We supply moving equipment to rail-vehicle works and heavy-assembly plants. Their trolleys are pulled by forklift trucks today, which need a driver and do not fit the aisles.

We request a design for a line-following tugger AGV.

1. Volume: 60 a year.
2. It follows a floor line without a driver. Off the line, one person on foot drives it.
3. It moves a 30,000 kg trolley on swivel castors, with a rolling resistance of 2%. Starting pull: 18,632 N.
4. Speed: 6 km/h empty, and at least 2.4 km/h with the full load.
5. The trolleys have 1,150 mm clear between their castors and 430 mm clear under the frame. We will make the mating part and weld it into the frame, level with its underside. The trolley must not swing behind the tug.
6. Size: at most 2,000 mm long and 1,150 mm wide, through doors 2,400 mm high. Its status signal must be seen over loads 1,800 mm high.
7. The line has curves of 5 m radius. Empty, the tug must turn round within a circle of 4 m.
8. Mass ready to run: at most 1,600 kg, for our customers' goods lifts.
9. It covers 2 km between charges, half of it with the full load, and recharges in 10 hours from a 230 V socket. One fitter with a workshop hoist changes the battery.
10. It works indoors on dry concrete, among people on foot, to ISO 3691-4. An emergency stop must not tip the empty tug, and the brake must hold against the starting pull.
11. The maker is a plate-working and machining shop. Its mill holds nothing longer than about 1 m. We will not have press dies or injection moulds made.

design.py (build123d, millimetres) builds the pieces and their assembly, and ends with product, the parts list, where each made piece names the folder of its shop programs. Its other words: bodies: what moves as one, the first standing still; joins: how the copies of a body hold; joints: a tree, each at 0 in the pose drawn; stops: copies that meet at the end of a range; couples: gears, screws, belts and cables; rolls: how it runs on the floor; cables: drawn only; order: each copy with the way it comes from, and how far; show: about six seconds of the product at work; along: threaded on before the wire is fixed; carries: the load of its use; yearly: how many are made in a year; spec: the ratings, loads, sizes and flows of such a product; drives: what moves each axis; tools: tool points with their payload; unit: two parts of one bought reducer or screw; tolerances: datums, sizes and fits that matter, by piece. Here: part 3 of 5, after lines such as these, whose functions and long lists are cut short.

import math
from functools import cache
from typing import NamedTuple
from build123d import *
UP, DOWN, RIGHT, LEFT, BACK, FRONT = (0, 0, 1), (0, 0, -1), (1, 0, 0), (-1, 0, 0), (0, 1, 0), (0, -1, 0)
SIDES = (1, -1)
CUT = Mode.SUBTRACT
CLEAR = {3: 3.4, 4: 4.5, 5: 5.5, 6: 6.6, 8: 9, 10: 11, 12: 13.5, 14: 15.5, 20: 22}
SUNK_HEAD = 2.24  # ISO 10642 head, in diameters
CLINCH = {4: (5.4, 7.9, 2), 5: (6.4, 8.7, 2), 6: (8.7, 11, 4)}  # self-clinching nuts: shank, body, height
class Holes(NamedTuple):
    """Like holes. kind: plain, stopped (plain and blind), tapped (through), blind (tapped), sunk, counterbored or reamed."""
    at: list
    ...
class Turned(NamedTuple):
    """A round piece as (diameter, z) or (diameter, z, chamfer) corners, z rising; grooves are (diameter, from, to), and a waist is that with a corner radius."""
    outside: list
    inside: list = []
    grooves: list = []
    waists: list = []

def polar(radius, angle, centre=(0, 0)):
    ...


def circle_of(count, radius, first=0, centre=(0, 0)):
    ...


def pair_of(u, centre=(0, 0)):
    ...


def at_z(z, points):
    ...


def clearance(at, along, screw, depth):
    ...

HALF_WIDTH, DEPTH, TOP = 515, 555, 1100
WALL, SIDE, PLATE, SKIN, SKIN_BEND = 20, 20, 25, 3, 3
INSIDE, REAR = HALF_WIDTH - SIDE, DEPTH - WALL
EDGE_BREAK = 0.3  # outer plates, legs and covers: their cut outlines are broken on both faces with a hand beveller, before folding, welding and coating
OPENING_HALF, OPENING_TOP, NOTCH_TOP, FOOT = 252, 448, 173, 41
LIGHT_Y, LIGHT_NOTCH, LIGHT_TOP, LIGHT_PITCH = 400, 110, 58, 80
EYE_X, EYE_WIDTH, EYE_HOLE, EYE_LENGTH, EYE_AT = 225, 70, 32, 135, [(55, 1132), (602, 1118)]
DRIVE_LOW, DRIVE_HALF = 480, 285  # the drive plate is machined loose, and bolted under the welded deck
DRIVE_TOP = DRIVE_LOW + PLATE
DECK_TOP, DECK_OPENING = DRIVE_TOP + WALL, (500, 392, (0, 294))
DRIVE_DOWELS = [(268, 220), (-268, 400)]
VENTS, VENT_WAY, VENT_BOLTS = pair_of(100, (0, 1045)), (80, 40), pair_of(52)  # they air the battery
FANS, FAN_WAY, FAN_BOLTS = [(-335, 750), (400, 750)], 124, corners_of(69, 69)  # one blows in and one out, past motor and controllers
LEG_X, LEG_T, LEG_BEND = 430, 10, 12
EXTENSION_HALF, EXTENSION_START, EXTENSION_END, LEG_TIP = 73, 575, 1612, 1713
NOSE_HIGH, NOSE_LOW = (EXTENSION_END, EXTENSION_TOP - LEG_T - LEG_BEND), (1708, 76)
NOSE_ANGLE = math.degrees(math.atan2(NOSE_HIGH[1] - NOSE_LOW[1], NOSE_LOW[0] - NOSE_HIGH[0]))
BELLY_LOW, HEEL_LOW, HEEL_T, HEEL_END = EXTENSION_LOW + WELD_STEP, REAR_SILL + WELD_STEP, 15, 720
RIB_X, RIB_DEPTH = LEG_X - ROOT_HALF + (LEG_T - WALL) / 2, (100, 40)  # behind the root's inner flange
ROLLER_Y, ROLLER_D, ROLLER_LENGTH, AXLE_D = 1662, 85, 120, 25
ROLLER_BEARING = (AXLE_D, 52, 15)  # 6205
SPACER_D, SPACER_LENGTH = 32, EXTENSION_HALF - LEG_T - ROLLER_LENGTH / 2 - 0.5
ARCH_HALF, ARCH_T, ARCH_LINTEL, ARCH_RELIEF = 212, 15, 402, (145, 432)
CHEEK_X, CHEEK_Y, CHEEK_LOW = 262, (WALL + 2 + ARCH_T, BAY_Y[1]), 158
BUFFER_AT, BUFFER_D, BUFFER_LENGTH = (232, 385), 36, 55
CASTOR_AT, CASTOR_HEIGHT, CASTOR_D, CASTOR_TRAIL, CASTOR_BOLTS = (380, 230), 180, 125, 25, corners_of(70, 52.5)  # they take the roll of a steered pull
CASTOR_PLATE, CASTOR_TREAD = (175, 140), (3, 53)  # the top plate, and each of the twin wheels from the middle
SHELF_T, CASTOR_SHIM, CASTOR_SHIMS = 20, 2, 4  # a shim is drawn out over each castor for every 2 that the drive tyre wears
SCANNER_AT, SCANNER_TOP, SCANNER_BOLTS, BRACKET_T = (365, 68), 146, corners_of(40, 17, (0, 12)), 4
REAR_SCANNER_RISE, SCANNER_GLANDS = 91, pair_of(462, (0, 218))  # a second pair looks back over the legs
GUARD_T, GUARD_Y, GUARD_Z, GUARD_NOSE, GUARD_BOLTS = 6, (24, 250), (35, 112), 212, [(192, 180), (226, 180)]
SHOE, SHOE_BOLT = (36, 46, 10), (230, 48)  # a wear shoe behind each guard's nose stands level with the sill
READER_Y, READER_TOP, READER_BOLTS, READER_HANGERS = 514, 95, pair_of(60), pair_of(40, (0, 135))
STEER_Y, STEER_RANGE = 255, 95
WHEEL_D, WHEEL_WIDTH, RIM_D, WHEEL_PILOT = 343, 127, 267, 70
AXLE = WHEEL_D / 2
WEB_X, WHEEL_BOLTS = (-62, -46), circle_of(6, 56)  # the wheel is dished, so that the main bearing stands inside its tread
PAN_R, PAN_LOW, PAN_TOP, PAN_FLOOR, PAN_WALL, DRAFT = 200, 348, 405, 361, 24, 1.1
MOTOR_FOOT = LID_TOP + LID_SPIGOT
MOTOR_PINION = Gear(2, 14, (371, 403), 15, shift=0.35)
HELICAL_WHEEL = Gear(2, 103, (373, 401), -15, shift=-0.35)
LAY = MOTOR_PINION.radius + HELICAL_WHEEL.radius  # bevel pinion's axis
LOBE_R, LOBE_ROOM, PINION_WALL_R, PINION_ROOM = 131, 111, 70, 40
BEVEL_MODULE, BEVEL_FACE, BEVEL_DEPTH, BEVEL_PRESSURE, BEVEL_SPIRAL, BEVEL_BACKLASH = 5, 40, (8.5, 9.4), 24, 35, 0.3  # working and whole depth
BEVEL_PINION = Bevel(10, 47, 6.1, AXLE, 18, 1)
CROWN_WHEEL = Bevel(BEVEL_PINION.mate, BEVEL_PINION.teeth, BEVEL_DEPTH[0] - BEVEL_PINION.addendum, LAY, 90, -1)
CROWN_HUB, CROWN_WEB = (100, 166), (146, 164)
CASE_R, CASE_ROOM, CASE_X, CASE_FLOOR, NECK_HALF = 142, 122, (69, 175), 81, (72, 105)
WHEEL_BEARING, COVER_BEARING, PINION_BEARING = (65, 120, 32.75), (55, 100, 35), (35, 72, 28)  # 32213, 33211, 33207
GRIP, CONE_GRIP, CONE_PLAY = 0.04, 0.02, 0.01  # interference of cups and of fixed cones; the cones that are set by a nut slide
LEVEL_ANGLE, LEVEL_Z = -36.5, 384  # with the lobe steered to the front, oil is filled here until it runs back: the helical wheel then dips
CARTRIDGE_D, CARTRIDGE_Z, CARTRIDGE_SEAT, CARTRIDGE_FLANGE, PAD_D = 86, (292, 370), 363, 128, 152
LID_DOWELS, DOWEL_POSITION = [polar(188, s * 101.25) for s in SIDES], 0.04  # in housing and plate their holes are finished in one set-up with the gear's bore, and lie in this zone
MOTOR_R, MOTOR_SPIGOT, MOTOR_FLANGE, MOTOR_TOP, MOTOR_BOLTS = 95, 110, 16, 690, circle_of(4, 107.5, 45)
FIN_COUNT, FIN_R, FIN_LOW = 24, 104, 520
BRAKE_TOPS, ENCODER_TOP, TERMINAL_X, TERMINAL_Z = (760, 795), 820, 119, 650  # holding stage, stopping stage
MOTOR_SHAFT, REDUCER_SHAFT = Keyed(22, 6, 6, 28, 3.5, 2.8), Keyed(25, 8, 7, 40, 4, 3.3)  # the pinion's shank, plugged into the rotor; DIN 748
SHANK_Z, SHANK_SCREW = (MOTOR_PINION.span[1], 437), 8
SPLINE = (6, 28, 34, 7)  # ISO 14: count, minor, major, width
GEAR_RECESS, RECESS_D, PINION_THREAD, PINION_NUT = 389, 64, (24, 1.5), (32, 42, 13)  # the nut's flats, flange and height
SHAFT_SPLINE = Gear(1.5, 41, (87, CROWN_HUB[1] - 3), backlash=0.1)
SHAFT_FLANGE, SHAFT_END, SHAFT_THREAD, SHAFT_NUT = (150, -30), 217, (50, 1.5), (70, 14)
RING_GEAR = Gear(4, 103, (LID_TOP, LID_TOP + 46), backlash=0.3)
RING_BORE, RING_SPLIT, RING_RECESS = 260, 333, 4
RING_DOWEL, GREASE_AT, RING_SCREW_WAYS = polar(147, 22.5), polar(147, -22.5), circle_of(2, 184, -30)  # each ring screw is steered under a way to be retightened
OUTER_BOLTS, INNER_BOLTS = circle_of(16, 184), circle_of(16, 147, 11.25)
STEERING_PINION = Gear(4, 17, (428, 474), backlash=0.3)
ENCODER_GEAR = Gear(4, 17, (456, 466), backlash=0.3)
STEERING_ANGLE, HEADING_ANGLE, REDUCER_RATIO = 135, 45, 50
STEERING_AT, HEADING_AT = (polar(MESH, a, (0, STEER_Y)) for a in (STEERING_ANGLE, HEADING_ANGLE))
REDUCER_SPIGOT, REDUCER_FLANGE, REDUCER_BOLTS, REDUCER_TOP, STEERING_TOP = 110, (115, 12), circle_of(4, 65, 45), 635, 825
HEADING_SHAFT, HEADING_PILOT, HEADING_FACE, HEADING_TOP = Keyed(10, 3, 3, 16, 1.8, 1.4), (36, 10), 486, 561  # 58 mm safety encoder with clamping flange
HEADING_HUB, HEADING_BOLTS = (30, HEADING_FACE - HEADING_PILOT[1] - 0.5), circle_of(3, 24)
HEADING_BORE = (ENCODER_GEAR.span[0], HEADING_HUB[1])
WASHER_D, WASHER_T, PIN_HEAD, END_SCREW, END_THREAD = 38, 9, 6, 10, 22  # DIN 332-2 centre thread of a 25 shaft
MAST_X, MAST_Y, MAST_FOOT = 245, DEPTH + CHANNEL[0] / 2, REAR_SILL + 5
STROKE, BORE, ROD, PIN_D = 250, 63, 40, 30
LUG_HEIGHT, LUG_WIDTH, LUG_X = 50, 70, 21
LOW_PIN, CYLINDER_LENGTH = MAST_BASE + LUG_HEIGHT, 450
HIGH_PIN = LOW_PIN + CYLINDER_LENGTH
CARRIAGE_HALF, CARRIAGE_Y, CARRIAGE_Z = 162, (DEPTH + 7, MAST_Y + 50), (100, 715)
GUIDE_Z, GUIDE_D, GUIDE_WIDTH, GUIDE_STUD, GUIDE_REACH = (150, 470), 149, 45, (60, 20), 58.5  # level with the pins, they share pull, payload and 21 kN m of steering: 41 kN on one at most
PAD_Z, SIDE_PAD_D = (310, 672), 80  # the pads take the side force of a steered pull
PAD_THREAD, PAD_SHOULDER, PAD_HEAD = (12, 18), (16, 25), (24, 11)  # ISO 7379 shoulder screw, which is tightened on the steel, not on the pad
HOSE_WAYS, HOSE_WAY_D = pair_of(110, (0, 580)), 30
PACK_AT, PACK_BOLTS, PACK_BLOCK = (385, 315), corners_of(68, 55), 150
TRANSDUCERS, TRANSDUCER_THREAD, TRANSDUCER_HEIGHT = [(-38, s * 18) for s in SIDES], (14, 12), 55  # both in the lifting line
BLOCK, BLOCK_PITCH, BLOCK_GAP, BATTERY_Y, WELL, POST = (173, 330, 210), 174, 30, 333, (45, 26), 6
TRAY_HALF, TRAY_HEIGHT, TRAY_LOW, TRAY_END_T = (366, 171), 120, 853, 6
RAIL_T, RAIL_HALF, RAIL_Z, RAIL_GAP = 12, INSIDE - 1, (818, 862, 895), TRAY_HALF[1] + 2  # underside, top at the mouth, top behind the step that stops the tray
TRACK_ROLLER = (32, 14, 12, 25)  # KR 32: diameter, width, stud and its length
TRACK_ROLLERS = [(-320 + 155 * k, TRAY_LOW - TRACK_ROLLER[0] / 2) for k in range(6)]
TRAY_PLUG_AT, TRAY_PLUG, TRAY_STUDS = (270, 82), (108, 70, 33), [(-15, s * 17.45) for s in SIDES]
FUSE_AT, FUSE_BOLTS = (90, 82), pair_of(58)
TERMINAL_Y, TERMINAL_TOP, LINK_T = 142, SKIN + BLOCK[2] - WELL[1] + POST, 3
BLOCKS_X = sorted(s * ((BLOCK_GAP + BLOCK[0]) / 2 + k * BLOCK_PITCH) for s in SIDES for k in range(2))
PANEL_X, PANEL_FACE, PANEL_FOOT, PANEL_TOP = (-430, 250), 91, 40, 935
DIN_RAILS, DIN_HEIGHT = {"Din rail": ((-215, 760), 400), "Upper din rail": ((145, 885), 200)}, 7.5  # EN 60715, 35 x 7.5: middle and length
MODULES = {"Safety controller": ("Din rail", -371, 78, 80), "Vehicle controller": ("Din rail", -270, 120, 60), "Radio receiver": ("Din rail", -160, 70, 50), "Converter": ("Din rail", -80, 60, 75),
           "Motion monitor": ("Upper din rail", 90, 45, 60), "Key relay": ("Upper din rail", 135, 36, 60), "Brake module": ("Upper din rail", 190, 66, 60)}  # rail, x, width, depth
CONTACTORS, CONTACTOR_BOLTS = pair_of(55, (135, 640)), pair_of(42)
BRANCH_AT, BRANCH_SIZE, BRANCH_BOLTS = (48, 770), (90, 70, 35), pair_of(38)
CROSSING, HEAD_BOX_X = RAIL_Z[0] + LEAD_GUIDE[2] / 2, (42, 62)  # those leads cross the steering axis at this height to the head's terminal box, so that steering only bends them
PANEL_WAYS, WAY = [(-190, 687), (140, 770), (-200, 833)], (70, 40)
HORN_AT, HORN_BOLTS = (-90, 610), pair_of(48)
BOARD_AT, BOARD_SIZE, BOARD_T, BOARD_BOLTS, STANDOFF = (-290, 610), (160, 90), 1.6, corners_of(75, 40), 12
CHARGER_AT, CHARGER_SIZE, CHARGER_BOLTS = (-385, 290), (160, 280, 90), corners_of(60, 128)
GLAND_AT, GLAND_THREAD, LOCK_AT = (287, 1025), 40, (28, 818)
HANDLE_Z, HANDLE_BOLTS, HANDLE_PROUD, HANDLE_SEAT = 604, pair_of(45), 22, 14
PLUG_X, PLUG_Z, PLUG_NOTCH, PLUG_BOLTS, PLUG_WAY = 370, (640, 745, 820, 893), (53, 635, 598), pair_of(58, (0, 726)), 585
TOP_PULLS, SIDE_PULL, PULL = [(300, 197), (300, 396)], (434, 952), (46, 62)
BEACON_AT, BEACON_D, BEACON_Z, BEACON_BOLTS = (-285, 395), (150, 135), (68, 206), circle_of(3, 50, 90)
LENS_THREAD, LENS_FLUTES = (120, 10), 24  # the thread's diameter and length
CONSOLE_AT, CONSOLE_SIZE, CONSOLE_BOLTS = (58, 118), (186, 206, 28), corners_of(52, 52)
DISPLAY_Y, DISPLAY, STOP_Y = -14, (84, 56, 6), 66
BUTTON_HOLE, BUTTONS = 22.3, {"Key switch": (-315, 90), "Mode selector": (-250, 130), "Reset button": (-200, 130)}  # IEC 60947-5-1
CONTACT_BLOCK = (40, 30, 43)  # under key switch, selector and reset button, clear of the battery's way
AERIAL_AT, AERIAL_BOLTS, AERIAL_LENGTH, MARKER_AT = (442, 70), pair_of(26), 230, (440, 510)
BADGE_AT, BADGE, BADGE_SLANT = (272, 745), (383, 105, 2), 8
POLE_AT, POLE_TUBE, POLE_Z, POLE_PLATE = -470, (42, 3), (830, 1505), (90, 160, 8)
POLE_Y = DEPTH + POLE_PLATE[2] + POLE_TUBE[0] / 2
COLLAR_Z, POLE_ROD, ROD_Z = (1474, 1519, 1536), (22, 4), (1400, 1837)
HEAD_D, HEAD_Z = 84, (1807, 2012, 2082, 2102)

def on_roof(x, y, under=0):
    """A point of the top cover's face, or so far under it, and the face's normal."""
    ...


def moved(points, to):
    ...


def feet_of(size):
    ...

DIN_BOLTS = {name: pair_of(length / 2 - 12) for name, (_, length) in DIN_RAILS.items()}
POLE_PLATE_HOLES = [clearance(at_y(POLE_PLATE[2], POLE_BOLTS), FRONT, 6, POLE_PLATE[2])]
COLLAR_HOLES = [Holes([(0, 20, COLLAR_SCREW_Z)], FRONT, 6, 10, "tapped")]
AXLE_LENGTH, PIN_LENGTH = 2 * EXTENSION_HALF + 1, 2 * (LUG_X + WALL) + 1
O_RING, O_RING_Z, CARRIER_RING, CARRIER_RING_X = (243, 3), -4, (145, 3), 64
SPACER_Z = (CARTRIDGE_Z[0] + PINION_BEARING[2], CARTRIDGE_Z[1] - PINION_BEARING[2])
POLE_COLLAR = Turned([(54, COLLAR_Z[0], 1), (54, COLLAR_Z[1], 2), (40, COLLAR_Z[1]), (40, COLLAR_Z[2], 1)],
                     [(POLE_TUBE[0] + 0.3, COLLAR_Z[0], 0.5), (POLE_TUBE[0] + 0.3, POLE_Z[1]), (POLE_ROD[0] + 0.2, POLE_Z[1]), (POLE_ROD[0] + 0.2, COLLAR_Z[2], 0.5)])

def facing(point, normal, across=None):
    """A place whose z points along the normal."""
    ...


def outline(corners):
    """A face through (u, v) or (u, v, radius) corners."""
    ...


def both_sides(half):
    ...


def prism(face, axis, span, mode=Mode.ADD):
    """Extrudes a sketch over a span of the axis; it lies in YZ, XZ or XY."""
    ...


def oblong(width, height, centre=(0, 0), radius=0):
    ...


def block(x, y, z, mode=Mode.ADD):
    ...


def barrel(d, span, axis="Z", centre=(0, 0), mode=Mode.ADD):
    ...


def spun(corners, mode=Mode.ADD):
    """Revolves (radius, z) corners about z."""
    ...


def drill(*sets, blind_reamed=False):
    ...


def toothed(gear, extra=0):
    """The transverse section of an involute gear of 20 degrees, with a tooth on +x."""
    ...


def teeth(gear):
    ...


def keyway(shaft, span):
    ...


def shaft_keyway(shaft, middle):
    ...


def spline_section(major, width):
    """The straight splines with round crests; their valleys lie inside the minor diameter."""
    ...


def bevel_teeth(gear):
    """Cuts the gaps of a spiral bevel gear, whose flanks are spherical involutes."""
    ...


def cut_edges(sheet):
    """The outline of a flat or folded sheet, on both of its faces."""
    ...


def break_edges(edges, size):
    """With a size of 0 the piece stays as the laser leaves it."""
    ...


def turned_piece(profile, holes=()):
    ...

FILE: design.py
@cache
def make_console():
    width, length, height = CONSOLE_SIZE
    with BuildPart() as part:
        prism(oblong(width - 24, length - 18, radius=52), "Z", (0, 12))
        with BuildPart() as rim:
            prism(oblong(width, length, radius=62), "Z", (10, height))
            fillet(rim.edges().filter_by(Axis.Z, reverse=True), 7)
        prism(oblong(width - 32, length - 26, radius=48), "Z", (0, height - 4), CUT)  # with room for a socket on the stop button's nut
        prism(oblong(DISPLAY[0] + 8, DISPLAY[1] + 8, (0, DISPLAY_Y), 8), "Z", (height - DISPLAY[2] - 3, height))
        prism(oblong(DISPLAY[0] + 0.6, DISPLAY[1] + 0.6, (0, DISPLAY_Y), 4), "Z", (height - DISPLAY[2], height), CUT)
        for at in CONSOLE_BOLTS:
            barrel(12, (0, height - 2), "Z", at)
            barrel(3.2, (0, 14), "Z", at, CUT)
        barrel(16, (0, height), "Z", (0, DISPLAY_Y), CUT)
        barrel(BUTTON_HOLE + 0.2, (0, height), "Z", (0, STOP_Y), CUT)
    return part.part


@cache
def make_badge_plate(edge=EDGE_BREAK):
    length, height, thick = BADGE
    with BuildPart() as part:
        prism(outline(both_sides([(length / 2 - BADGE_SLANT, -height / 2, 4), (length / 2, height / 2, 4)])), "Z", (0, thick))
        break_edges(cut_edges(part), edge)
    return part.part


def tube_piece(section, span):
    with BuildPart() as part:
        barrel(section[0], (0, span[1] - span[0]))
        barrel(section[0] - 2 * section[1], (0, span[1] - span[0]), mode=CUT)
    return part.part


@cache
def make_pole_tube():
    return tube_piece(POLE_TUBE, POLE_Z)


@cache
def make_pole_rod():
    return tube_piece(POLE_ROD, ROD_Z)


@cache
def make_pole_collar():
    return turned_piece(POLE_COLLAR, COLLAR_HOLES)


@cache
def make_pole_plate():
    width, height, thick = POLE_PLATE
    with BuildPart() as part:
        prism(oblong(width, height, (0, height / 2), 6), "Y", (0, thick))
        drill(*POLE_PLATE_HOLES)
    return part.part


# ================================================================ bought: fasteners
SCREW_HEADS = {  # head diameter or width across flats, and height
    "ISO4762": {3: (5.5, 3), 4: (7, 4), 5: (8.5, 5), 6: (10, 6), 8: (13, 8), 10: (16, 10), 12: (18, 12)},
    "ISO7380": {4: (7.6, 2.2), 5: (9.5, 2.75), 6: (10.5, 3.3), 8: (14, 4.4)},
    "ISO4017": {8: (13, 5.3), 14: (21, 8.8), 20: (30, 12.5)},
    "TAPPING": {4.2: (8, 3.1)}}


def hexagon(across_flats):
    return outline(circle_of(6, across_flats / math.sqrt(3)))


@cache
def make_screw(name):
    standard, size = name.split()
    d, length = (float(v) for v in size.lstrip("M").split("x"))
    tip = [(0, -length), (d / 2 - 0.4, -length), (d / 2, 0.4 - length)]
    head, high = SCREW_HEADS.get(standard, {}).get(d, (d, 0))
    with BuildPart() as part:
        if standard == "ISO4017":
            spun([*tip, (d / 2, 0), (0, 0)])
            prism(hexagon(head), "Z", (0, high))
        else:
            crown = {"ISO4762": [(d / 2, 0), (head / 2, 0), (head / 2, 0.9 * high), (0.44 * head, high)],
                     "ISO10642": [(d / 2, (1 - SUNK_HEAD) * d / 2), (SUNK_HEAD * d / 2, 0)],
                     "ISO4026": [(d / 2, 0)]}.get(standard, [(d / 2, 0), (head / 2, 0), (head / 2, 0.2 * high), (0.4 * head, 0.65 * high), (0.24 * head, high)])
            spun([*tip, *crown, (0, high)])
            prism(hexagon({"ISO4762": 0.8, "ISO4026": 0.5}.get(standard, 0.6) * d), "Z", (high - 0.4 * d, high), CUT)
    return part.part


@cache
def make_ring(bore, outside, width):
    with BuildPart() as part:
        barrel(outside, (0, width))
        barrel(bore, (0, width), mode=CUT)
    return part.part


@cache
def make_thin_nut(thread, across_flats, height):
    with BuildPart() as part:
        prism(hexagon(across_flats), "Z", (0, height))
        barrel(thread, (0, height), mode=CUT)
    return part.part


@cache
def make_shaft_nut():
    r, (outside, height) = SHAFT_THREAD[0] / 2, SHAFT_NUT
    with BuildPart() as part:
        spun([(r, 0), (r + 5.5, 0), (outside / 2, 2.6), (outside / 2, height), (r, height)])
        with PolarLocations(outside / 2, 4):
            Box(5, 6, 2 * height, mode=CUT)
    return part.part


@cache
def make_pinion_nut():
    flats, flange, height = PINION_NUT
    with BuildPart() as part:
        barrel(flange, (0, 2.5))
        prism(hexagon(flats), "Z", (0, height))
        barrel(PINION_THREAD[0], (0, height), mode=CUT)
    return part.part


@cache
def make_dowel():
    return turned_piece(Turned([(8, 0, 0.8), (8, 24, 0.8)]))


@cache
def make_key(shaft):
    with BuildPart() as part:
        prism(oblong(shaft.width, shaft.length, radius=shaft.width / 2), "X", (-shaft.sink, shaft.height - shaft.sink))
    return part.part


@cache
def make_clinch_nut(thread):
    shank, body, height = CLINCH[thread]
    return stepped([(shank, -0.9, 0), (body, 0, height)], thread)


@cache
def make_stud(length):
    return turned_piece(Turned([(6, 0), (6, length, 0.6)]))


@cache
def make_tray_nut():
    with BuildPart() as part:
        prism(hexagon(10), "Z", (0, 5.2))
        spun([(0, 5.2), (4.7, 5.2), (4, 7), (0, 7)])
        barrel(6, (0, 7), mode=CUT)
    return part.part


def stepped(steps, bore=0):
    """A round unit as (diameter, from, to) steps."""
    with BuildPart() as part:
        for d, low, high in steps:
            barrel(d, (low, high))
        if bore:
            barrel(bore, (min(s[1] for s in steps), max(s[2] for s in steps)), mode=CUT)
    return part.part


@cache
def make_oil_plug():
    with BuildPart() as part:
        add(stepped([(12, -12, 0), (17, 0, 3)]))
        prism(hexagon(6), "Z", (-4, 3), CUT)
    return part.part


@cache
def make_level_plug():
    with BuildPart() as part:
        barrel(16, (-10, 0))
        prism(hexagon(8), "Z", (-5, 0), CUT)
    return part.part


@cache
def make_grease_nipple():
    with BuildPart() as part:
        add(panel_unit([(2.5, 0), (2.5, 9), (3.25, 11), (2.2, 14)], 8, 6))
        prism(hexagon(9), "Z", (0, 4))
    return part.part


@cache
def make_o_ring(size):
    with BuildPart() as part:
        Torus(sum(size) / 2, size[1] / 2)
    return part.part


# ================================================================ bought: running gear
@cache
def make_taper_ring(size, outer):
    """Cup, or cone with its rollers; the cone's back is on z = 0."""
    bore, outside, width = size
    wide, narrow = outside / 2 - 2.5, outside / 2 - 2.5 - 0.2 * width
    with BuildPart() as part:
        if outer:
            spun([(wide + 0.1, 0.2 * width), (outside / 2, 0.2 * width), (outside / 2, width, 1), (narrow + 0.1, width)])
        else:
            spun([(bore / 2, 0, 1), (bore / 2 + 6, 0), (wide, 0.1 * width), (wide, 0.2 * width), (narrow + 0.25, 0.95 * width), (bore / 2 + 5, 0.95 * width), (bore / 2 + 5, width), (bore / 2, width, 1)])
    return part.part


@cache
def make_ball_ring(outer):
    bore, outside, width = ROLLER_BEARING
    return make_ring(33.7, outside, width) if outer else make_ring(bore, 33.6, width)


@cache
def make_bevel_pinion():
    gear, r, shoulder, minor = BEVEL_PINION, PINION_BEARING[0] / 2, CARTRIDGE_Z[0], SPLINE[1] / 2 - 0.02
    toe, heel = (gear.corner(inward, gear.addendum) for inward in (BEVEL_FACE, 0))
    toe_root, heel_root = (gear.corner(inward, gear.addendum - BEVEL_DEPTH[1] - 0.5) for inward in (BEVEL_FACE, 0))
    splined = (CARTRIDGE_Z[1] - 0.5, GEAR_RECESS - 0.5)
    with BuildPart() as part:
        spun([(0, toe_root[1]), toe_root, toe, heel, heel_root, (heel_root[0], shoulder), (0, shoulder)])
        bevel_teeth(gear)
        add(stepped([(2 * r + CONE_GRIP, shoulder, SPACER_Z[0]), (2 * r - CONE_PLAY, shoulder, splined[0]), (2 * minor, *splined), (PINION_THREAD[0], splined[1], GEAR_RECESS + PINION_NUT[2] + 1)]))
        prism(spline_section(SPLINE[2] - 0.4, SPLINE[3] - 0.04), "Z", splined)
    return part.part


@cache
def make_crown_wheel():
    gear, (start, end), (web, back) = CROWN_WHEEL, CROWN_HUB, CROWN_WEB
    toe, heel = (gear.corner(inward, gear.addendum) for inward in (BEVEL_FACE, 0))
    with BuildPart() as part:
        spun([(0, start), (40, start), (40, web, 5), (toe[0] - 3, web), toe, heel, (heel[0] - 2, back), (40, back), (38, end), (0, end)])
        bevel_teeth(gear)
        prism(toothed(SHAFT_SPLINE, 0.06), "Z", CROWN_HUB, CUT)
        barrel(SHAFT_SPLINE.tip - 3.2 * SHAFT_SPLINE.module, CROWN_HUB, mode=CUT)
    return part.part


@cache
def make_wheel_centre():
    half, (outer, inner) = WHEEL_WIDTH / 2, WEB_X
    with BuildPart() as part:
        spun([(WHEEL_PILOT / 2, outer), (120, outer), (122, -half), (RIM_D / 2, -half), (RIM_D / 2, half), (120, half), (114, inner, 12), (WHEEL_PILOT / 2, inner)])
        drill(clearance(at_z(inner, WHEEL_BOLTS), DOWN, 14, inner - outer))
    return part.part


@cache
def make_drive_tyre():
    half = WHEEL_WIDTH / 2
    with BuildPart() as part:
        spun([(RIM_D / 2, -half), (AXLE, 5 - half, 9), (AXLE, half - 5, 9), (RIM_D / 2, half)])
    return part.part


@cache
def make_leg_roller():
    half, seat, width = ROLLER_LENGTH / 2, ROLLER_BEARING[1] - 0.015, ROLLER_BEARING[2]
    with BuildPart() as part:
        spun([(seat / 2, -half), (ROLLER_D / 2, -half, 4), (ROLLER_D / 2, half, 4), (seat / 2, half), (seat / 2, half - width), (22, half - width), (22, width - half), (seat / 2, width - half)])
    return part.part


@cache
def make_castor_plate():
    with BuildPart() as part:
        prism(oblong(*CASTOR_PLATE, radius=10), "Z", (-6, 0))
        add(stepped([(76, -12, -6), (24, -24, -12), (40, -27, -24)]))
        drill(clearance(at_z(0, CASTOR_BOLTS), DOWN, 10, 6))
    return part.part


CASTOR_AXLE = (CASTOR_TRAIL, CASTOR_D / 2 - CASTOR_HEIGHT)


@cache
def make_castor_fork():  # its spring, preloaded to 0.8 kN, of 50 N/mm and with 12 of travel to a solid stop, is left out
    (y, z), inner = CASTOR_AXLE, CASTOR_TREAD[1] + 2
    with BuildPart() as part:
        barrel(80, (-23.9, -12.1))
        block((-inner, inner), (-28, 28), (-23.9, -17))
        barrel(24.1, (-24, 0), mode=CUT)
        for s in SIDES:
            prism(outline([(-28, -17), (28, -17), (y + 22, z - 18, 14), (y - 18, z - 18, 14)]), "X", sorted((s * inner, s * (inner + 8))))
        barrel(20, (-inner, inner), "X", CASTOR_AXLE)
    return part.part


@cache
def make_castor_wheel():
    inner, outer = CASTOR_TREAD
    with BuildPart() as part:
        barrel(36, (-outer - 1.8, outer + 1.8))
        for s in SIDES:
            spun([(0, s * inner), (CASTOR_D / 2, s * inner, 5), (CASTOR_D / 2, s * outer, 5), (45, s * outer), (45, s * (outer - 12)), (0, s * (outer - 12))])
        barrel(20.1, (-outer - 2, outer + 2), mode=CUT)
    return part.part


@cache
def make_guide_pivot():  # the roller comes off for welding; the screwed cover that keeps it on is left out
    d, length = GUIDE_STUD
    return stepped([(d - 0.04, -length, 0), (96, 0, GUIDE_REACH - GUIDE_WIDTH - 1), (85, 0, GUIDE_REACH)])


@cache
def make_guide_roller():
    span = (GUIDE_REACH - GUIDE_WIDTH - 0.9, GUIDE_REACH - 0.9)
    return turned_piece(Turned([(GUIDE_D, z, 1.5) for z in span], [(85.08, z) for z in span]))


@cache
def make_pad_screw():
    (d, length), (shoulder, grip), (head, high) = PAD_THREAD, PAD_SHOULDER, PAD_HEAD
    with BuildPart() as part:
        add(stepped([(d, -length, 0), (shoulder, 0, grip), (head, grip, grip + high)]))
        prism(hexagon(8), "Z", (grip + high - 6, grip + high), CUT)
    return part.part


@cache
def make_track_stud():
    _, width, stud, length = TRACK_ROLLER
    return stepped([(stud - 0.01, -length, 0), (25, 0, 0.5), (16, 0, width + 1), (22, width + 0.7, width + 1.2)])


@cache
def make_track_roller():
    d, width = TRACK_ROLLER[:2]
    return turned_piece(Turned([(d, 0.6, 0.6), (d, width + 0.6, 0.6)], [(16.06, 0.6), (16.06, width + 0.6)]))


@cache
def make_index_plunger():
    with BuildPart() as part:
        add(stepped([(8, -RAIL_T - 7, 0), (16, -RAIL_T, 0), (14, 0, 26)]))
        prism(hexagon(19), "Z", (0, 8))
        spun([(0, 26), (8, 26), (15, 38, 3), (15, 46, 5), (0, 46)])
    return part.part


@cache
def make_buffer():
    with BuildPart() as part:
        spun([(0, -14), (4, -14), (4, 0), (BUFFER_D / 2, 0), (BUFFER_D / 2 - 2, BUFFER_LENGTH, 8), (0, BUFFER_LENGTH)])
    return part.part


# ================================================================ bought: drives
ROTOR_Z = (MOTOR_FOOT + 55, MOTOR_TOP - 48)


@cache
def make_traction_motor():
    with BuildPart() as part:
        barrel(240, (MOTOR_FOOT, MOTOR_FOOT + MOTOR_FLANGE))
        block((-98, 98), (-98, 98), (MOTOR_FOOT, MOTOR_TOP), Mode.INTERSECT)
        add(stepped([(MOTOR_SPIGOT - 0.04, MOTOR_FOOT - 6, MOTOR_FOOT), (2 * MOTOR_R, MOTOR_FOOT, MOTOR_TOP)]))
        with Locations((0, 0, FIN_LOW)), PolarLocations(FIN_R, FIN_COUNT, 180 / FIN_COUNT):
            Box(FIN_R - MOTOR_R + 2, 4, MOTOR_TOP - FIN_LOW, align=(Align.MAX, Align.CENTER, Align.MIN))
        block((80, TERMINAL_X), (-34, 34), (TERMINAL_Z - 35, TERMINAL_Z + 35))
        barrel(170, (ROTOR_Z[0] - 25, ROTOR_Z[1] + 25), mode=CUT)
        barrel(35.06, (PAN_TOP, MOTOR_TOP), mode=CUT)
        drill(clearance(at_z(MOTOR_FOOT + MOTOR_FLANGE, MOTOR_BOLTS), DOWN, 10, MOTOR_FLANGE))
    return part.part


@cache
def make_traction_stator():
    low, high = ROTOR_Z
    with BuildPart() as part:
        spun([(55, low), (60, low), (60, low - 22, 8), (80, low - 22, 8), (80, low), (85, low), (85, high), (80, high), (80, high + 22, 8), (60, high + 22, 8), (60, high), (55, high)])
    return part.part


def keyed_shaft(shaft, span):
    """A shaft end with its keyway and centre thread, half a millimetre shorter than its pinion."""
    barrel(shaft.d - 0.02, (span[0] + 0.5, span[1]))
    shaft_keyway(shaft, sum(span) / 2)
    barrel(END_SCREW, (span[0], span[0] + END_THREAD), mode=CUT)


@cache
def make_traction_rotor():
    socket = (SHANK_Z[0], SHANK_Z[1] + 1)
    with BuildPart() as part:
        add(stepped([(35, SHANK_Z[0], BRAKE_TOPS[0] + 15), (45, ROTOR_Z[0] - 24.9, ROTOR_Z[1] + 24.9), (109, *ROTOR_Z), (12, MOTOR_TOP, ENCODER_TOP - 6),
                     (150, MOTOR_TOP + 2, MOTOR_TOP + 11), (96, BRAKE_TOPS[0] + 2, BRAKE_TOPS[0] + 11)]))
        barrel(MOTOR_SHAFT.d + 0.01, socket, mode=CUT)
        keyway(MOTOR_SHAFT, socket)
        barrel(SHANK_SCREW, (socket[1], socket[1] + 19), mode=CUT)
    return part.part


@cache
def make_traction_brake():  # two spring-applied brakes, each with its own coil
    with BuildPart() as part:
        for d, room, span in ((2 * MOTOR_R, 154, (MOTOR_TOP, BRAKE_TOPS[0])), (130, 100, BRAKE_TOPS)):
            barrel(d, span)
            barrel(room, (span[0], span[0] + 11.3), mode=CUT)
        barrel(44, (MOTOR_TOP, BRAKE_TOPS[1]), mode=CUT)
        block(HEAD_BOX_X, (-14, 14), (BRAKE_TOPS[1], CROSSING + 10))  # terminal box of both coils, the encoder and the winding sensor
    return part.part


@cache
def make_traction_encoder():
    with BuildPart() as part:
        add(stepped([(70, BRAKE_TOPS[1], BRAKE_TOPS[1] + 4), (58, BRAKE_TOPS[1], ENCODER_TOP)]))
        barrel(12.1, (BRAKE_TOPS[1], ENCODER_TOP - 5), mode=CUT)
    return part.part


RACE_Z = RING_GEAR.span[0] + 28


@cache
def make_toothed_ring():
    low, high = RING_GEAR.span
    r = RING_SPLIT / 2 + 0.1
    with BuildPart() as part:
        teeth(RING_GEAR)
        spun([(0, low), (r, low), (r, RACE_Z - 6), (r + 6, RACE_Z), (r, RACE_Z + 6), (r, high), (0, high)], CUT)
        drill(Holes(at_z(high, OUTER_BOLTS), DOWN, CLEAR[12], high - low, "counterbored", (20, 13)))
    return part.part


@cache
def make_inner_ring():
    low, high, r = RING_GEAR.span[0] + 9, DRIVE_LOW + RING_RECESS, RING_SPLIT / 2
    with BuildPart() as part:
        spun([(RING_BORE / 2, low), (r, low), (r, RACE_Z - 5.9), (r + 5.9, RACE_Z), (r, RACE_Z + 5.9), (r, high, 1), (RING_BORE / 2, high)])
        drill(Holes(at_z(high, INNER_BOLTS), DOWN, 12, 26), Holes(at_z(high, [RING_DOWEL]), DOWN, 8, 12), Holes(at_z(high, [GREASE_AT]), DOWN, 6, high - RACE_Z))
    return part.part


@cache
def make_steering_reducer():
    side, thick = REDUCER_FLANGE
    with BuildPart() as part:
        prism(oblong(side, side, radius=8), "Z", (DRIVE_TOP, DRIVE_TOP + thick))
        add(stepped([(REDUCER_SPIGOT - 0.04, DRIVE_TOP - 18, DRIVE_TOP), (100, DRIVE_TOP, REDUCER_TOP), (side, DRIVE_TOP + 45, REDUCER_TOP)]))
        drill(clearance(at_z(DRIVE_TOP + thick, REDUCER_BOLTS), DOWN, 8, thick))
        barrel(30.06, (DRIVE_LOW, DRIVE_TOP + 30), mode=CUT)
        barrel(76, (DRIVE_TOP + 30, REDUCER_TOP - 14), mode=CUT)
        barrel(30, (REDUCER_TOP - 14, REDUCER_TOP), mode=CUT)
    return part.part


@cache
def make_reducer_output():
    with BuildPart() as part:
        add(stepped([(30, STEERING_PINION.span[1], DRIVE_TOP + 31), (74, DRIVE_TOP + 30.1, REDUCER_TOP - 30)]))
        keyed_shaft(REDUCER_SHAFT, STEERING_PINION.span)
    return part.part

@cache
def make_steering_motor():
    with BuildPart() as part:
        barrel(100, (REDUCER_TOP, STEERING_TOP - 28))
        barrel(70, (REDUCER_TOP, STEERING_TOP))
        block((-20, 20), (-62, -40), (STEERING_TOP - 85, STEERING_TOP - 45))
        barrel(54, (REDUCER_TOP + 18, STEERING_TOP - 45), mode=CUT)
        barrel(16.06, (REDUCER_TOP, STEERING_TOP - 10), mode=CUT)
    return part.part


@cache
def make_steering_rotor():
    return stepped([(16, REDUCER_TOP - 29.5, STEERING_TOP - 11), (40, REDUCER_TOP - 29.5, REDUCER_TOP - 14.1), (53, REDUCER_TOP + 18.1, STEERING_TOP - 45.1)])


@cache
def make_heading_encoder():
    with BuildPart() as part:
        add(stepped([(HEADING_PILOT[0] - 0.03, HEADING_FACE - HEADING_PILOT[1], HEADING_FACE), (58, HEADING_FACE, HEADING_TOP)]))
        barrel(HEADING_SHAFT.d + 0.04, (0, HEADING_FACE + 20), mode=CUT)
        barrel(40, (HEADING_FACE + 20, HEADING_FACE + 25), mode=CUT)
        drill(Holes(at_z(HEADING_FACE, HEADING_BOLTS), UP, 4, 10))
    return part.part


@cache
def make_heading_shaft():
    with BuildPart() as part:
        add(stepped([(HEADING_SHAFT.d - 0.02, ENCODER_GEAR.span[0], HEADING_FACE + 21), (38, HEADING_FACE + 20.1, HEADING_FACE + 24.9)]))
        shaft_keyway(HEADING_SHAFT, sum(HEADING_BORE) / 2)
    return part.part


PISTON_Z, PISTON_T, GLAND_T = 55, 40, 40  # from the lower pin
PORT_Z, PORT_X = (PISTON_Z + 8, PISTON_Z + PISTON_T + STROKE + 14), 52  # lifting on +x, lowering on -x, G3/8


@cache
def make_cylinder_barrel():
    top = PISTON_Z + PISTON_T + STROKE
    with BuildPart() as part:
        barrel(60, (1 - LUG_X, LUG_X - 1), "X")
        block((1 - LUG_X, LUG_X - 1), (-25, 25), (0, 42))
        barrel(BORE + 12, (38, top + GLAND_T))
        barrel(26, (0, PORT_X), "X", (0, PORT_Z[0]))
        barrel(26, (-PORT_X, 0), "X", (0, PORT_Z[1]))
        barrel(BORE, (PISTON_Z, top), mode=CUT)
        barrel(ROD + 0.06, (top, top + GLAND_T), mode=CUT)
        barrel(PIN_D + 0.02, (-LUG_X, LUG_X), "X", mode=CUT)
    return part.part


@cache
def make_cylinder_rod():
    with BuildPart() as part:
        add(stepped([(BORE - 0.06, PISTON_Z, PISTON_Z + PISTON_T), (ROD, PISTON_Z, CYLINDER_LENGTH - 20)]))
        barrel(60, (1 - LUG_X - 0.5, LUG_X - 0.5), "X", (0, CYLINDER_LENGTH))
        barrel(PIN_D + 0.02, (-LUG_X, LUG_X), "X", (0, CYLINDER_LENGTH), CUT)
    return part.part


@cache
def make_power_pack():
    with BuildPart() as part:
        prism(oblong(160, 136, radius=8), "Z", (0, 8))
        block((-55, 55), (-35, 35), (8, PACK_BLOCK))  # pump and valve block
        barrel(114, (-205, -35), "Y", (0, 82))  # motor
        barrel(112, (35, 200), "Y", (0, 82))  # tank
        barrel(30, (130, 158), "Z", (0, 160))  # filler and breather
        barrel(40, (130, 175), "Z", (0, -130))  # starter
        barrel(34, (55, 90), "X", (0, 110))  # reversing valve
        for z in (50, 95):  # G3/8 ports
            barrel(26, (-70, -55), "X", (0, z))
        add(Pos(20, 10) * turned_piece(Turned([(26, PACK_BLOCK), (26, 170), (84, 170, 22), (84, 275, 22)])))  # accumulator
        drill(clearance(at_z(8, PACK_BOLTS), DOWN, 8, 8), Holes(at_z(PACK_BLOCK, TRANSDUCERS), DOWN, TRANSDUCER_THREAD[0], TRANSDUCER_THREAD[1] + 3))
    return part.part


@cache
def make_pressure_transducer():
    with BuildPart() as part:
        add(panel_unit([(10.5, 0), (10.5, 43, 2), (6, 43), (6, TRANSDUCER_HEIGHT)], *TRANSDUCER_THREAD))
        prism(hexagon(22), "Z", (0, 10))
    return part.part


# ================================================================ bought: electrics
@cache
def make_battery_block():
    width, length, height = BLOCK
    with BuildPart() as part:
        prism(oblong(width, length, radius=6), "Z", (0, height))
        for s in SIDES:
            block((-width, width), (s * (length / 2 - WELL[0]), s * length), (height - WELL[1], height), CUT)
            barrel(20, (height - WELL[1], TERMINAL_TOP - SKIN), "Z", (0, s * TERMINAL_Y))
            barrel(8, (TERMINAL_TOP - SKIN - 12, height), "Z", (0, s * TERMINAL_Y), CUT)
    return part.part


@cache
def make_cable_lug():
    with BuildPart() as part:
        prism(oblong(44, 18, (11, 0), 8), "Z", (0, LINK_T))
        barrel(14, (22, 48), "X", (0, 7))
        barrel(8.4, (0, LINK_T), mode=CUT)
    return part.part


def cased(size, bolts, screw, foot=5, inset=20):
    """A unit on a base plate with two or four fixing holes."""
    width, height, depth = size
    with BuildPart() as part:
        prism(oblong(width, height, radius=4), "Z", (0, foot))
        wide = max(abs(u) for u, _ in bolts) > max(abs(v) for _, v in bolts)
        prism(oblong(width - 2 * inset * wide, height - 2 * inset * (not wide), radius=6), "Z", (foot, depth))
        chamfer(part.edges().group_by(Axis.Z)[-1], 3)
        drill(clearance(at_z(foot, bolts), DOWN, screw, foot))
    return part.part


@cache
def make_ac_controller(size):
    width, height, depth = size
    with BuildPart() as part:
        add(cased((width, height, depth - 14), feet_of(size), 5))
        for k in range(5):  # B+, B-, U, V, W
            barrel(13, (depth - 14, depth), "Z", ((k - 2) * (width - 70) / 4, height / 2 - 28))
        prism(oblong(48, 22, (0, 26 - height / 2), 4), "Z", (depth - 14, depth))  # keyed signal socket
    return part.part


@cache
def make_charger():
    width, length, height = CHARGER_SIZE
    with BuildPart() as part:
        add(cased(CHARGER_SIZE, CHARGER_BOLTS, 8, inset=24))
        for k in range(-4, 5):
            block((k * 15 - 4, k * 15 + 4), (-length, length), (height - 16, height), CUT)
    return part.part


@cache
def make_contactor():
    with BuildPart() as part:
        add(cased((100, 110, 62), CONTACTOR_BOLTS, 5, inset=18))
        for at in pair_of(17, (0, 36)):
            barrel(12, (62, 76), "Z", at)
    return part.part


@cache
def make_fuse_holder():
    with BuildPart() as part:
        add(cased((132, 44, 30), FUSE_BOLTS, 6, inset=16))
        for at in pair_of(31):
            barrel(12, (30, 44), "Z", at)
    return part.part


@cache
def make_branch_fuses():
    return cased(BRANCH_SIZE, BRANCH_BOLTS, 5, inset=14)


@cache
def make_lead_clamp(size, lead, pitch, bolt_x, screw):
    length, width, height = size
    with BuildPart() as part:
        prism(oblong(length, width, radius=4), "Z", (0, height))
        for k in (-1, 0, 1):
            barrel(lead, (-width, width), "Y", (k * pitch, height / 2), CUT)
        drill(clearance(at_z(height, pair_of(bolt_x)), DOWN, screw, height))
    return part.part


@cache
def make_earth_lug():
    with BuildPart() as part:
        prism(oblong(24, 12, (-6, 0), 5), "Z", (0, 1))
        barrel(5, (-26, -14), "X", (0, 2.5))
        barrel(6.4, (0, 1), mode=CUT)
    return part.part


@cache
def make_grommet(sheet):
    with BuildPart() as part:
        for grow, span in ((8, (0, 2)), (0, (-sheet - 2, 0)), (1.4, (-sheet - 2, -sheet - 0.1))):  # flange, sleeve, bead
            prism(oblong(WAY[0] + grow, WAY[1] + grow, radius=(WAY[1] + grow) / 2), "Z", span)
        prism(oblong(WAY[0] - 4, WAY[1] - 4, radius=WAY[1] / 2 - 2), "Z", (-sheet - 2, 2), CUT)
    return part.part


@cache
def make_hose_bush():
    return stepped([(HOSE_WAY_D + 0.4, -WALL, 0), (HOSE_WAY_D + 8, 0, 3)], 20)


@cache
def make_pole_gland():
    with BuildPart() as part:
        add(panel_unit([(9.5, 0), (9.5, 20, 5)], 16, 12))
        prism(hexagon(20), "Z", (0, 5))
        barrel(9, (-12, 20), mode=CUT)
    return part.part


@cache
def make_vent_louvre():
    with BuildPart() as part:
        prism(oblong(120, 56, radius=6), "Z", (0, 3))
        with Locations((0, 0, 1.5)), GridLocations(1, 4, 1, 9):
            Box(VENT_WAY[0] - 4, 2.4, 3, mode=CUT)
        drill(clearance(at_z(3, VENT_BOLTS), DOWN, 5, 3))
    return part.part


@cache
def make_filter_fan():  # its rotor and filter mat are left out
    with BuildPart() as part:
        prism(oblong(152, 152, radius=6), "Z", (0, 3))
        prism(oblong(FAN_WAY - 0.6, FAN_WAY - 0.6, radius=6), "Z", (-62, 10))
        barrel(114, (-59, 7), mode=CUT)
        with GridLocations(1, 10, 1, 9):
            Box(96, 5, 130, mode=CUT)
        drill(clearance(at_z(3, FAN_BOLTS), DOWN, 5, 3))
    return part.part


@cache
def make_tray_socket():
    length, width, height = TRAY_PLUG
    with BuildPart() as part:
        prism(oblong(length, width, radius=3), "Z", (0, height))
        block((length / 2 - 32, length / 2), (3 - width / 2, width / 2 - 3), (3, height - 3), CUT)
        drill(clearance(at_z(height, TRAY_STUDS), DOWN, 6, height))
    return part.part


@cache
def make_tray_plug():
    length, width, height = TRAY_PLUG
    with BuildPart() as part:
        prism(oblong(length - 32, width, (length - 16, 0), 3), "Z", (1, height))
        block((length / 2 - 31, length / 2), (3.1 - width / 2, width / 2 - 3.1), (3.1, height - 3.1))
    return part.part


@cache
def make_horn():
    with BuildPart() as part:
        prism(oblong(112, 22, radius=10), "Z", (0, 5))
        spun([(0, 0), (38, 0), (38, 30, 8), (16, 38), (0, 38)])
        drill(clearance(at_z(5, HORN_BOLTS), DOWN, 5, 5))
    return part.part


@cache
def make_din_rail(name):
    length = DIN_RAILS[name][1]
    with BuildPart() as part:
        prism(outline(both_sides([(13.5, 0), (13.5, DIN_HEIGHT - 1), (17.5, DIN_HEIGHT - 1), (17.5, DIN_HEIGHT), (12.5, DIN_HEIGHT), (12.5, 1)])), "X", (-length / 2, length / 2))
        drill(clearance(at_z(1, DIN_BOLTS[name]), DOWN, 5, 1))
    return part.part


@cache
def make_rail_module(name):
    width, depth = MODULES[name][2:]
    with BuildPart() as part:
        prism(outline(both_sides([(17.6, DIN_HEIGHT), (17.6, DIN_HEIGHT - 1.05), (17, DIN_HEIGHT - 1.05), (17.6, 4), (17.6, 3), (45, 3), (45, depth - 22), (26, depth - 22), (26, depth)])), "X", (-width / 2, width / 2))
        for s in SIDES:  # plug-in terminals
            block((4 - width / 2, width / 2 - 4), (s * 30, s * 43), (depth - 22, depth - 10))
    return part.part


@cache
def make_standoff():
    return make_ring(3, 4.2, STANDOFF)


@cache
def make_scanner_body():
    with BuildPart() as part:
        prism(oblong(107, 82, radius=12), "Z", (-38, 0))
        drill(Holes(at_z(0, SCANNER_BOLTS), DOWN, 5, 10))
    return part.part


@cache
def make_scanner_hood():
    with BuildPart() as part:
        spun([(0, -38), (41, -38), (41, -46), (31, -82, 4), (0, -82)])
    return part.part


@cache
def make_line_reader():
    with BuildPart() as part:
        prism(oblong(180, 34, (0, 2), 4), "Z", (-55, 0))
        prism(oblong(160, 22, (0, 2), 3), "Z", (-55, -45), CUT)  # shaded window
        drill(Holes(at_z(0, moved(READER_BOLTS, (0, -4))), DOWN, 5, 10))
    return part.part


@cache
def make_side_light():
    with BuildPart() as part:
        prism(oblong(SIDE - 3, LIGHT_NOTCH - 12, radius=5), "Z", (-5, 0))
        prism(oblong(SIDE - 3, 62, radius=8), "Z", (-28, -5))
        drill(clearance(at_z(0, [(0, s * LIGHT_PITCH / 2) for s in SIDES]), DOWN, 5, 5))
    return part.part


@cache
def make_lift_switch():
    with BuildPart() as part:
        barrel(18, (-WALL - 3, 30))
        barrel(12, (30, 44))
    return part.part


def panel_unit(front, thread=22, behind=30):
    """A unit that goes through a panel on z = 0; front is its outline there, as (radius, z) corners."""
    with BuildPart() as part:
        spun([(0, -behind), (thread / 2, -behind), (thread / 2, 0), *front, (0, front[-1][1])])
    return part.part


@cache
def make_stop_button():
    return panel_unit([(16, 0), (16, 10), (12, 10), (12, 15), (30, 18), (30, 34, 9), (10, 38)], behind=42)


@cache
def make_key_switch():
    with BuildPart() as part:
        add(panel_unit([(19, 0), (19, 6), (15, 8), (15, 18, 2)]))
        prism(oblong(34, 30, (0, 31), 12), "Y", (-3, 3))
    return part.part


@cache
def make_mode_selector():
    with BuildPart() as part:
        add(panel_unit([(19, 0), (19, 6), (15, 8), (15, 16, 2)]))
        prism(oblong(32, 20, (0, 24), 5), "X", (-4, 4))
    return part.part


@cache
def make_reset_button():
    return panel_unit([(19, 0), (19, 6), (15, 8), (15, 16), (12, 16), (12, 21, 3)])


@cache
def make_contact_block():
    width, length, depth = CONTACT_BLOCK
    with BuildPart() as part:
        barrel(length - 1, (0, 6))  # ring nut
        prism(oblong(width, length, radius=3), "Z", (6, depth))
        barrel(22, (0, 29), mode=CUT)
    return part.part


@cache
def make_marker_lamp():
    return panel_unit([(16, 0), (16, 4), (14, 14, 6)], behind=22)


@cache
def make_service_socket():
    return panel_unit([(14, 0), (14, 4, 1.5), (10, 4), (10, 6, 1)])


@cache
def make_charger_inlet():
    return panel_unit([(22, 0), (22, 8), (18, 8), (18, 34, 4)], 20, 26)


@cache
def make_lead_gland():
    with BuildPart() as part:
        add(panel_unit([(20.5, 0), (20.5, 22, 5)], GLAND_THREAD, 14))
        prism(hexagon(44), "Z", (0, 7))
        barrel(27.5, (-14, 22), mode=CUT)
    return part.part


@cache
def make_display():
    with BuildPart() as part:
        prism(oblong(*DISPLAY[:2], radius=4), "Z", (0, DISPLAY[2]))
    return part.part


@cache
def make_beacon_base():
    r, top = BEACON_D[0] / 2, BEACON_Z[0]
    with BuildPart() as part:
        spun([(0, 0), (r, 0), (r, 22, 10), (BEACON_D[1] / 2, top), (0, top)])
        barrel(LENS_THREAD[0], (top - LENS_THREAD[1], top), mode=CUT)
        drill(Holes(at_z(0, BEACON_BOLTS), UP, 5, 12))
    return part.part


@cache
def make_beacon_lens():
    r, (low, top) = BEACON_D[1] / 2, BEACON_Z
    with BuildPart() as part:
        spun([(0, low), (r, low), (r - 5, top, 20), (0, top)])
        with Locations((0, 0, low + 10)), PolarLocations(r + 4, LENS_FLUTES):
            Cylinder(6, top - low - 34, rotation=(0, -math.degrees(math.atan2(5, top - low)), 0), align=(Align.CENTER, Align.CENTER, Align.MIN), mode=CUT)
        barrel(LENS_THREAD[0], (low + 1 - LENS_THREAD[1], low))
    return part.part


@cache
def make_aerial():
    with BuildPart() as part:
        prism(oblong(68, 32, radius=15), "Z", (0, 4))
        spun([(0, 0), (15, 0), (13, 26, 6), (4, 34), (2.5, AERIAL_LENGTH, 2), (0, AERIAL_LENGTH)])
        drill(clearance(at_z(4, AERIAL_BOLTS), DOWN, 4, 4))
    return part.part


@cache
def make_head_base():
    low, top = HEAD_Z[:2]
    with BuildPart() as part:
        spun([(POLE_ROD[0] / 2 + 0.1, ROD_Z[1]), (POLE_ROD[0] / 2 + 0.1, low), (HEAD_D / 2, low, 5), (HEAD_D / 2, top), (0, top), (0, ROD_Z[1])])
        barrel(6, (0, HEAD_D), "Y", (0, low + 15), CUT)
        barrel(10, (POLE_ROD[0] / 2 + 10, HEAD_D), "Y", (0, low + 15), CUT)
    return part.part


@cache
def make_head_lens():
    with BuildPart() as part:
        prism(outline([polar(HEAD_D / 2 - k % 2 * 1.5, k * 10) for k in range(36)]), "Z", HEAD_Z[1:3])
    return part.part


@cache
def make_head_cap():
    with BuildPart() as part:
        spun([(0, HEAD_Z[2]), (HEAD_D / 2, HEAD_Z[2]), (HEAD_D / 2, HEAD_Z[3], 8), (0, HEAD_Z[3])])
    return part.part


@cache
def make_pull_handle():
    with BuildPart() as part:
        prism(oblong(176, 92, (0, -38), 24), "Z", (3, HANDLE_PROUD - 3))
        prism(oblong(128, 62, (0, -33), 8), "Z", (0, HANDLE_PROUD), CUT)
        fillet(part.edges().group_by(Axis.Z)[-1], 4)
        with BuildPart() as bar:
            prism(oblong(208, 34, radius=15), "Z", (0, HANDLE_PROUD))
            fillet(bar.edges().group_by(Axis.Z)[-1], 6)
        drill(Holes(at_z(HANDLE_PROUD, HANDLE_BOLTS), DOWN, CLEAR[6], HANDLE_PROUD, "counterbored", (12, HANDLE_PROUD - HANDLE_SEAT)))
    return part.part


@cache
def make_flush_pull():
    width, length = PULL
    with BuildPart() as part:
        prism(oblong(width + 12, length + 12, radius=6), "Z", (0, 2))
        prism(oblong(width - 0.4, length - 0.4, radius=3), "Z", (-14, 0))
        for s in SIDES:  # barbs
            prism(outline([(s * (width / 2 - 0.3), -SKIN - 0.2), (s * (width / 2 + 0.5), -SKIN - 0.2), (s * (width / 2 - 0.3), -8)]), "Y", (-10, 10))
        prism(oblong(width - 3.4, length - 14, (0, -4), 3), "Z", (-12, 2), CUT)
    return part.part


@cache
def make_battery_socket():
    low, top = PLUG_Z[:2]
    with BuildPart() as part:
        prism(oblong(96, top - low, (0, (low + top) / 2), 5), "Z", (0, 50))
        prism(oblong(136, 26, (0, PLUG_BOLTS[0][1]), 6), "Z", (0, 6))
        block((-40, 40), (top - 30, top), (10, 44), CUT)
        drill(clearance(at_z(6, PLUG_BOLTS), DOWN, 6, 6))
    return part.part


@cache
def make_battery_plug():
    _, low, shoulder, top = PLUG_Z
    with BuildPart() as part:
        prism(outline(both_sides([(52, low), (56, shoulder - 25), (70, top - 45), (70, top, 12)])), "Z", (36, 52))  # handle
        prism(outline(both_sides([(44, shoulder + 4, 4), (53, top - 17, 5)])), "Z", (36, 52), CUT)
        prism(oblong(96, shoulder - low, (0, (low + shoulder) / 2), 5), "Z", (2, 50))
        block((-39.8, 39.8), (low - 29, low), (10.2, 43.8))
        barrel(30, (-76, -48), "X", (low + 18, 32))  # air coupling
        for s in SIDES:  # ribs, and the heads of the handle's screws
            prism(outline([(s * 16, low + 3), (s * 22, low + 3), (s * 39, shoulder - 24), (s * 33, shoulder - 24)]), "Z", (52, 55))
            barrel(9, (52, 54.5), "Z", (s * 45, shoulder - 15))
    return part.part


# ================================================================ places
def meshed(angle, wheel, pinion):
    """The turn of a pinion that stands at this angle from a wheel with a tooth on +x."""
    return angle + 180 + (angle * wheel.teeth / 360 % 1 + 0.5) * 360 / pinion.teeth


def roof_place(x, y, under=0):
    return facing(*on_roof(x, y, under))


def on_panel(at, y=PANEL_FACE):
    return facing((at[0], y, at[1]), FRONT)


def sideways(x, thick):
    """Both places of a plate that is drawn from x = 0 to its thickness."""
    return [Pos(x, 0, 0), Pos(-x - thick, 0, 0)]


HERE, FLIP = Location(), Rot(180, 0, 0)
HEAD = Pos(0, STEER_Y, 0)
SHAFT = HEAD * facing((0, 0, AXLE), RIGHT)
LAYSHAFT = HEAD * Pos(LAY, 0, 0)
ROTOR = HEAD * Rot(0, 0, meshed(180, HELICAL_WHEEL, MOTOR_PINION) - MOTOR_PINION.twist(HELICAL_WHEEL.span[0] - MOTOR_PINION.span[0]))
STEERING, HEADING = Pos(*STEERING_AT), Pos(*HEADING_AT)
PINION = STEERING * Rot(0, 0, meshed(STEERING_ANGLE, RING_GEAR, STEERING_PINION))
SENSOR = HEADING * Rot(0, 0, meshed(HEADING_ANGLE, RING_GEAR, ENCODER_GEAR))
LEGS = [Pos(s * LEG_X, 0, 0) for s in SIDES]
ROLLERS = [facing((s * LEG_X, ROLLER_Y, ROLLER_D / 2), (-s, 0, 0)) for s in SIDES]
ROLLER_BEARINGS = [at * Pos(0, 0, z) for at in ROLLERS for z in (-ROLLER_LENGTH / 2, ROLLER_LENGTH / 2 - ROLLER_BEARING[2])]
CASTORS = [Pos(s * CASTOR_AT[0], CASTOR_AT[1], CASTOR_HEIGHT) for s in SIDES]
SCANNER_BRACKETS = [Pos(s * SCANNER_AT[0], y, z) for y, z in ((0, 0), (DEPTH - WALL, REAR_SCANNER_RISE)) for s in SIDES]
SCANNERS = [at * Pos(0, SCANNER_AT[1], SCANNER_TOP) for at in SCANNER_BRACKETS]
GUIDES = [facing((s * CARRIAGE_HALF, MAST_Y, z), (s, 0, 0)) for s in SIDES for z in GUIDE_Z]
PADS = [facing((s * CARRIAGE_HALF, MAST_Y, z), (s, 0, 0)) for s in SIDES for z in PAD_Z]
PINS = [facing((LUG_X + WALL, MAST_Y, z), LEFT) for z in (LOW_PIN, HIGH_PIN)]
PINION_BEARINGS = [LAYSHAFT * Pos(0, 0, CARTRIDGE_Z[0]), LAYSHAFT * Pos(0, 0, CARTRIDGE_Z[1]) * FLIP]
BATTERY = Pos(0, BATTERY_Y, TRAY_LOW)
TRACKS = [facing((x, BATTERY_Y + s * RAIL_GAP, z), (0, -s, 0)) for s in (-1, 1) for x, z in TRACK_ROLLERS]
TRAY_ENDS = [BATTERY * Rot(0, 0, a) * Pos(TRAY_HALF[0], 0, 0) for a in (0, 180)]
FUSE = BATTERY * on_panel(FUSE_AT, -TRAY_HALF[1])
TRAY_CONNECTOR = BATTERY * on_panel(TRAY_PLUG_AT, -TRAY_HALF[1])
TERMINALS = [(x, s * TERMINAL_Y) for x in BLOCKS_X for s in SIDES]
CONSOLE = Pos(*CONSOLE_AT, TOP)
PACK = Pos(*PACK_AT, DECK_TOP)
POLE = Pos(POLE_AT, POLE_Y, 0)
AT = {
    "Front wall": [HERE], "Rear wall": [Pos(0, REAR, 0)], "Side plate": sideways(INSIDE, SIDE), "Drive deck": [Pos(0, 0, DRIVE_TOP)],
    "Drive plate": [Pos(0, 0, DRIVE_LOW)], "Plate dowel": [Pos(*at, DRIVE_TOP - 12) for at in DRIVE_DOWELS],
    "Toe block": [Pos(s * (HALF_WIDTH - FOOT / 2), 0, 0) for s in SIDES],
    **{name: [at * Pos(0, y, z) for at in sideways(EYE_X, WALL)] for name, (y, z) in zip(("Lifting eye", "Rear eye"), EYE_AT)},
    "Leg rib": sideways(RIB_X, WALL), "Leg heel": [at * Pos(0, 0, HEEL_LOW) for at in LEGS], "Leg belly": [at * Pos(0, 0, BELLY_LOW) for at in LEGS],
    "Leg root": LEGS, "Leg extension": LEGS, "Leg nose": [at * Pos(0, *NOSE_HIGH) * Rot(-NOSE_ANGLE, 0, 0) for at in LEGS],
    "Leg roller": ROLLERS, "Roller bearing inner": ROLLER_BEARINGS, "Roller bearing outer": ROLLER_BEARINGS,
    "Roller spacer": [at * Pos(0, 0, z) for at in ROLLERS for z in (-ROLLER_LENGTH / 2 - SPACER_LENGTH, ROLLER_LENGTH / 2)],
    "Roller axle": [at * Pos(0, 0, -EXTENSION_HALF) for at in ROLLERS],
    "End washer": [*[at * Pos(0, 0, AXLE_LENGTH - EXTENSION_HALF) for at in ROLLERS], *[at * Pos(0, 0, PIN_LENGTH) for at in PINS],
                   PINION * Pos(0, 0, STEERING_PINION.span[0]) * FLIP],
    "Wheel arch": [Pos(0, CHEEK_Y[0] - ARCH_T, 0)], "Cheek": sideways(CHEEK_X, WALL),
    "Castor shelf": [at * Pos(0, 0, CASTOR_SHIMS * CASTOR_SHIM) * Rot(0, 0, a) for at, a in zip(CASTORS, (0, 180))],
    "Castor shim": [at * Pos(0, 0, k * CASTOR_SHIM) for k in reversed(range(CASTOR_SHIMS)) for at in CASTORS],
    "Buffer": [on_panel(at, CHEEK_Y[0] - ARCH_T) for at in pair_of(BUFFER_AT[0], (0, BUFFER_AT[1]))],
    "Castor plate": CASTORS, "Castor fork": CASTORS, "Castor wheel": [at * facing((0, *CASTOR_AXLE), RIGHT) for at in CASTORS],
    "Right foot guard": [HERE], "Left foot guard": [HERE], "Guard shoe": [Pos(s * SHOE_BOLT[0], GUARD_Y[0] + GUARD_T, SHOE_BOLT[1]) for s in SIDES],
    "Scanner bracket": SCANNER_BRACKETS, "Scanner body": SCANNERS, "Scanner hood": SCANNERS, "Scanner gland": [on_panel(at, REAR) for at in SCANNER_GLANDS],
    "Reader bracket": [HERE], "Line reader": [Pos(0, READER_Y, READER_TOP)],
    "Side light": [Pos(s * (INSIDE + SIDE / 2), LIGHT_Y, LIGHT_TOP) for s in SIDES],
    "Gear housing": [HEAD], "Turntable plate": [HEAD * Pos(0, 0, PAN_TOP)], "Dowel": [HEAD * Pos(*at, PAN_TOP - 12) for at in LID_DOWELS],
    "Gear cover": [SHAFT * Pos(0, 0, CASE_X[1])], "Cover seal": [SHAFT * Pos(0, 0, CASE_X[1] + O_RING_Z)],
    "Level plug": [HEAD * facing((*polar(LOBE_R - 0.5, LEVEL_ANGLE, (LAY, 0)), LEVEL_Z), (*polar(1, LEVEL_ANGLE), 0))],
    "Bearing carrier": [SHAFT], "Carrier seal": [SHAFT * Pos(0, 0, CARRIER_RING_X)], "Shaft sleeve": [SHAFT], "Pinion spacer": [LAYSHAFT],
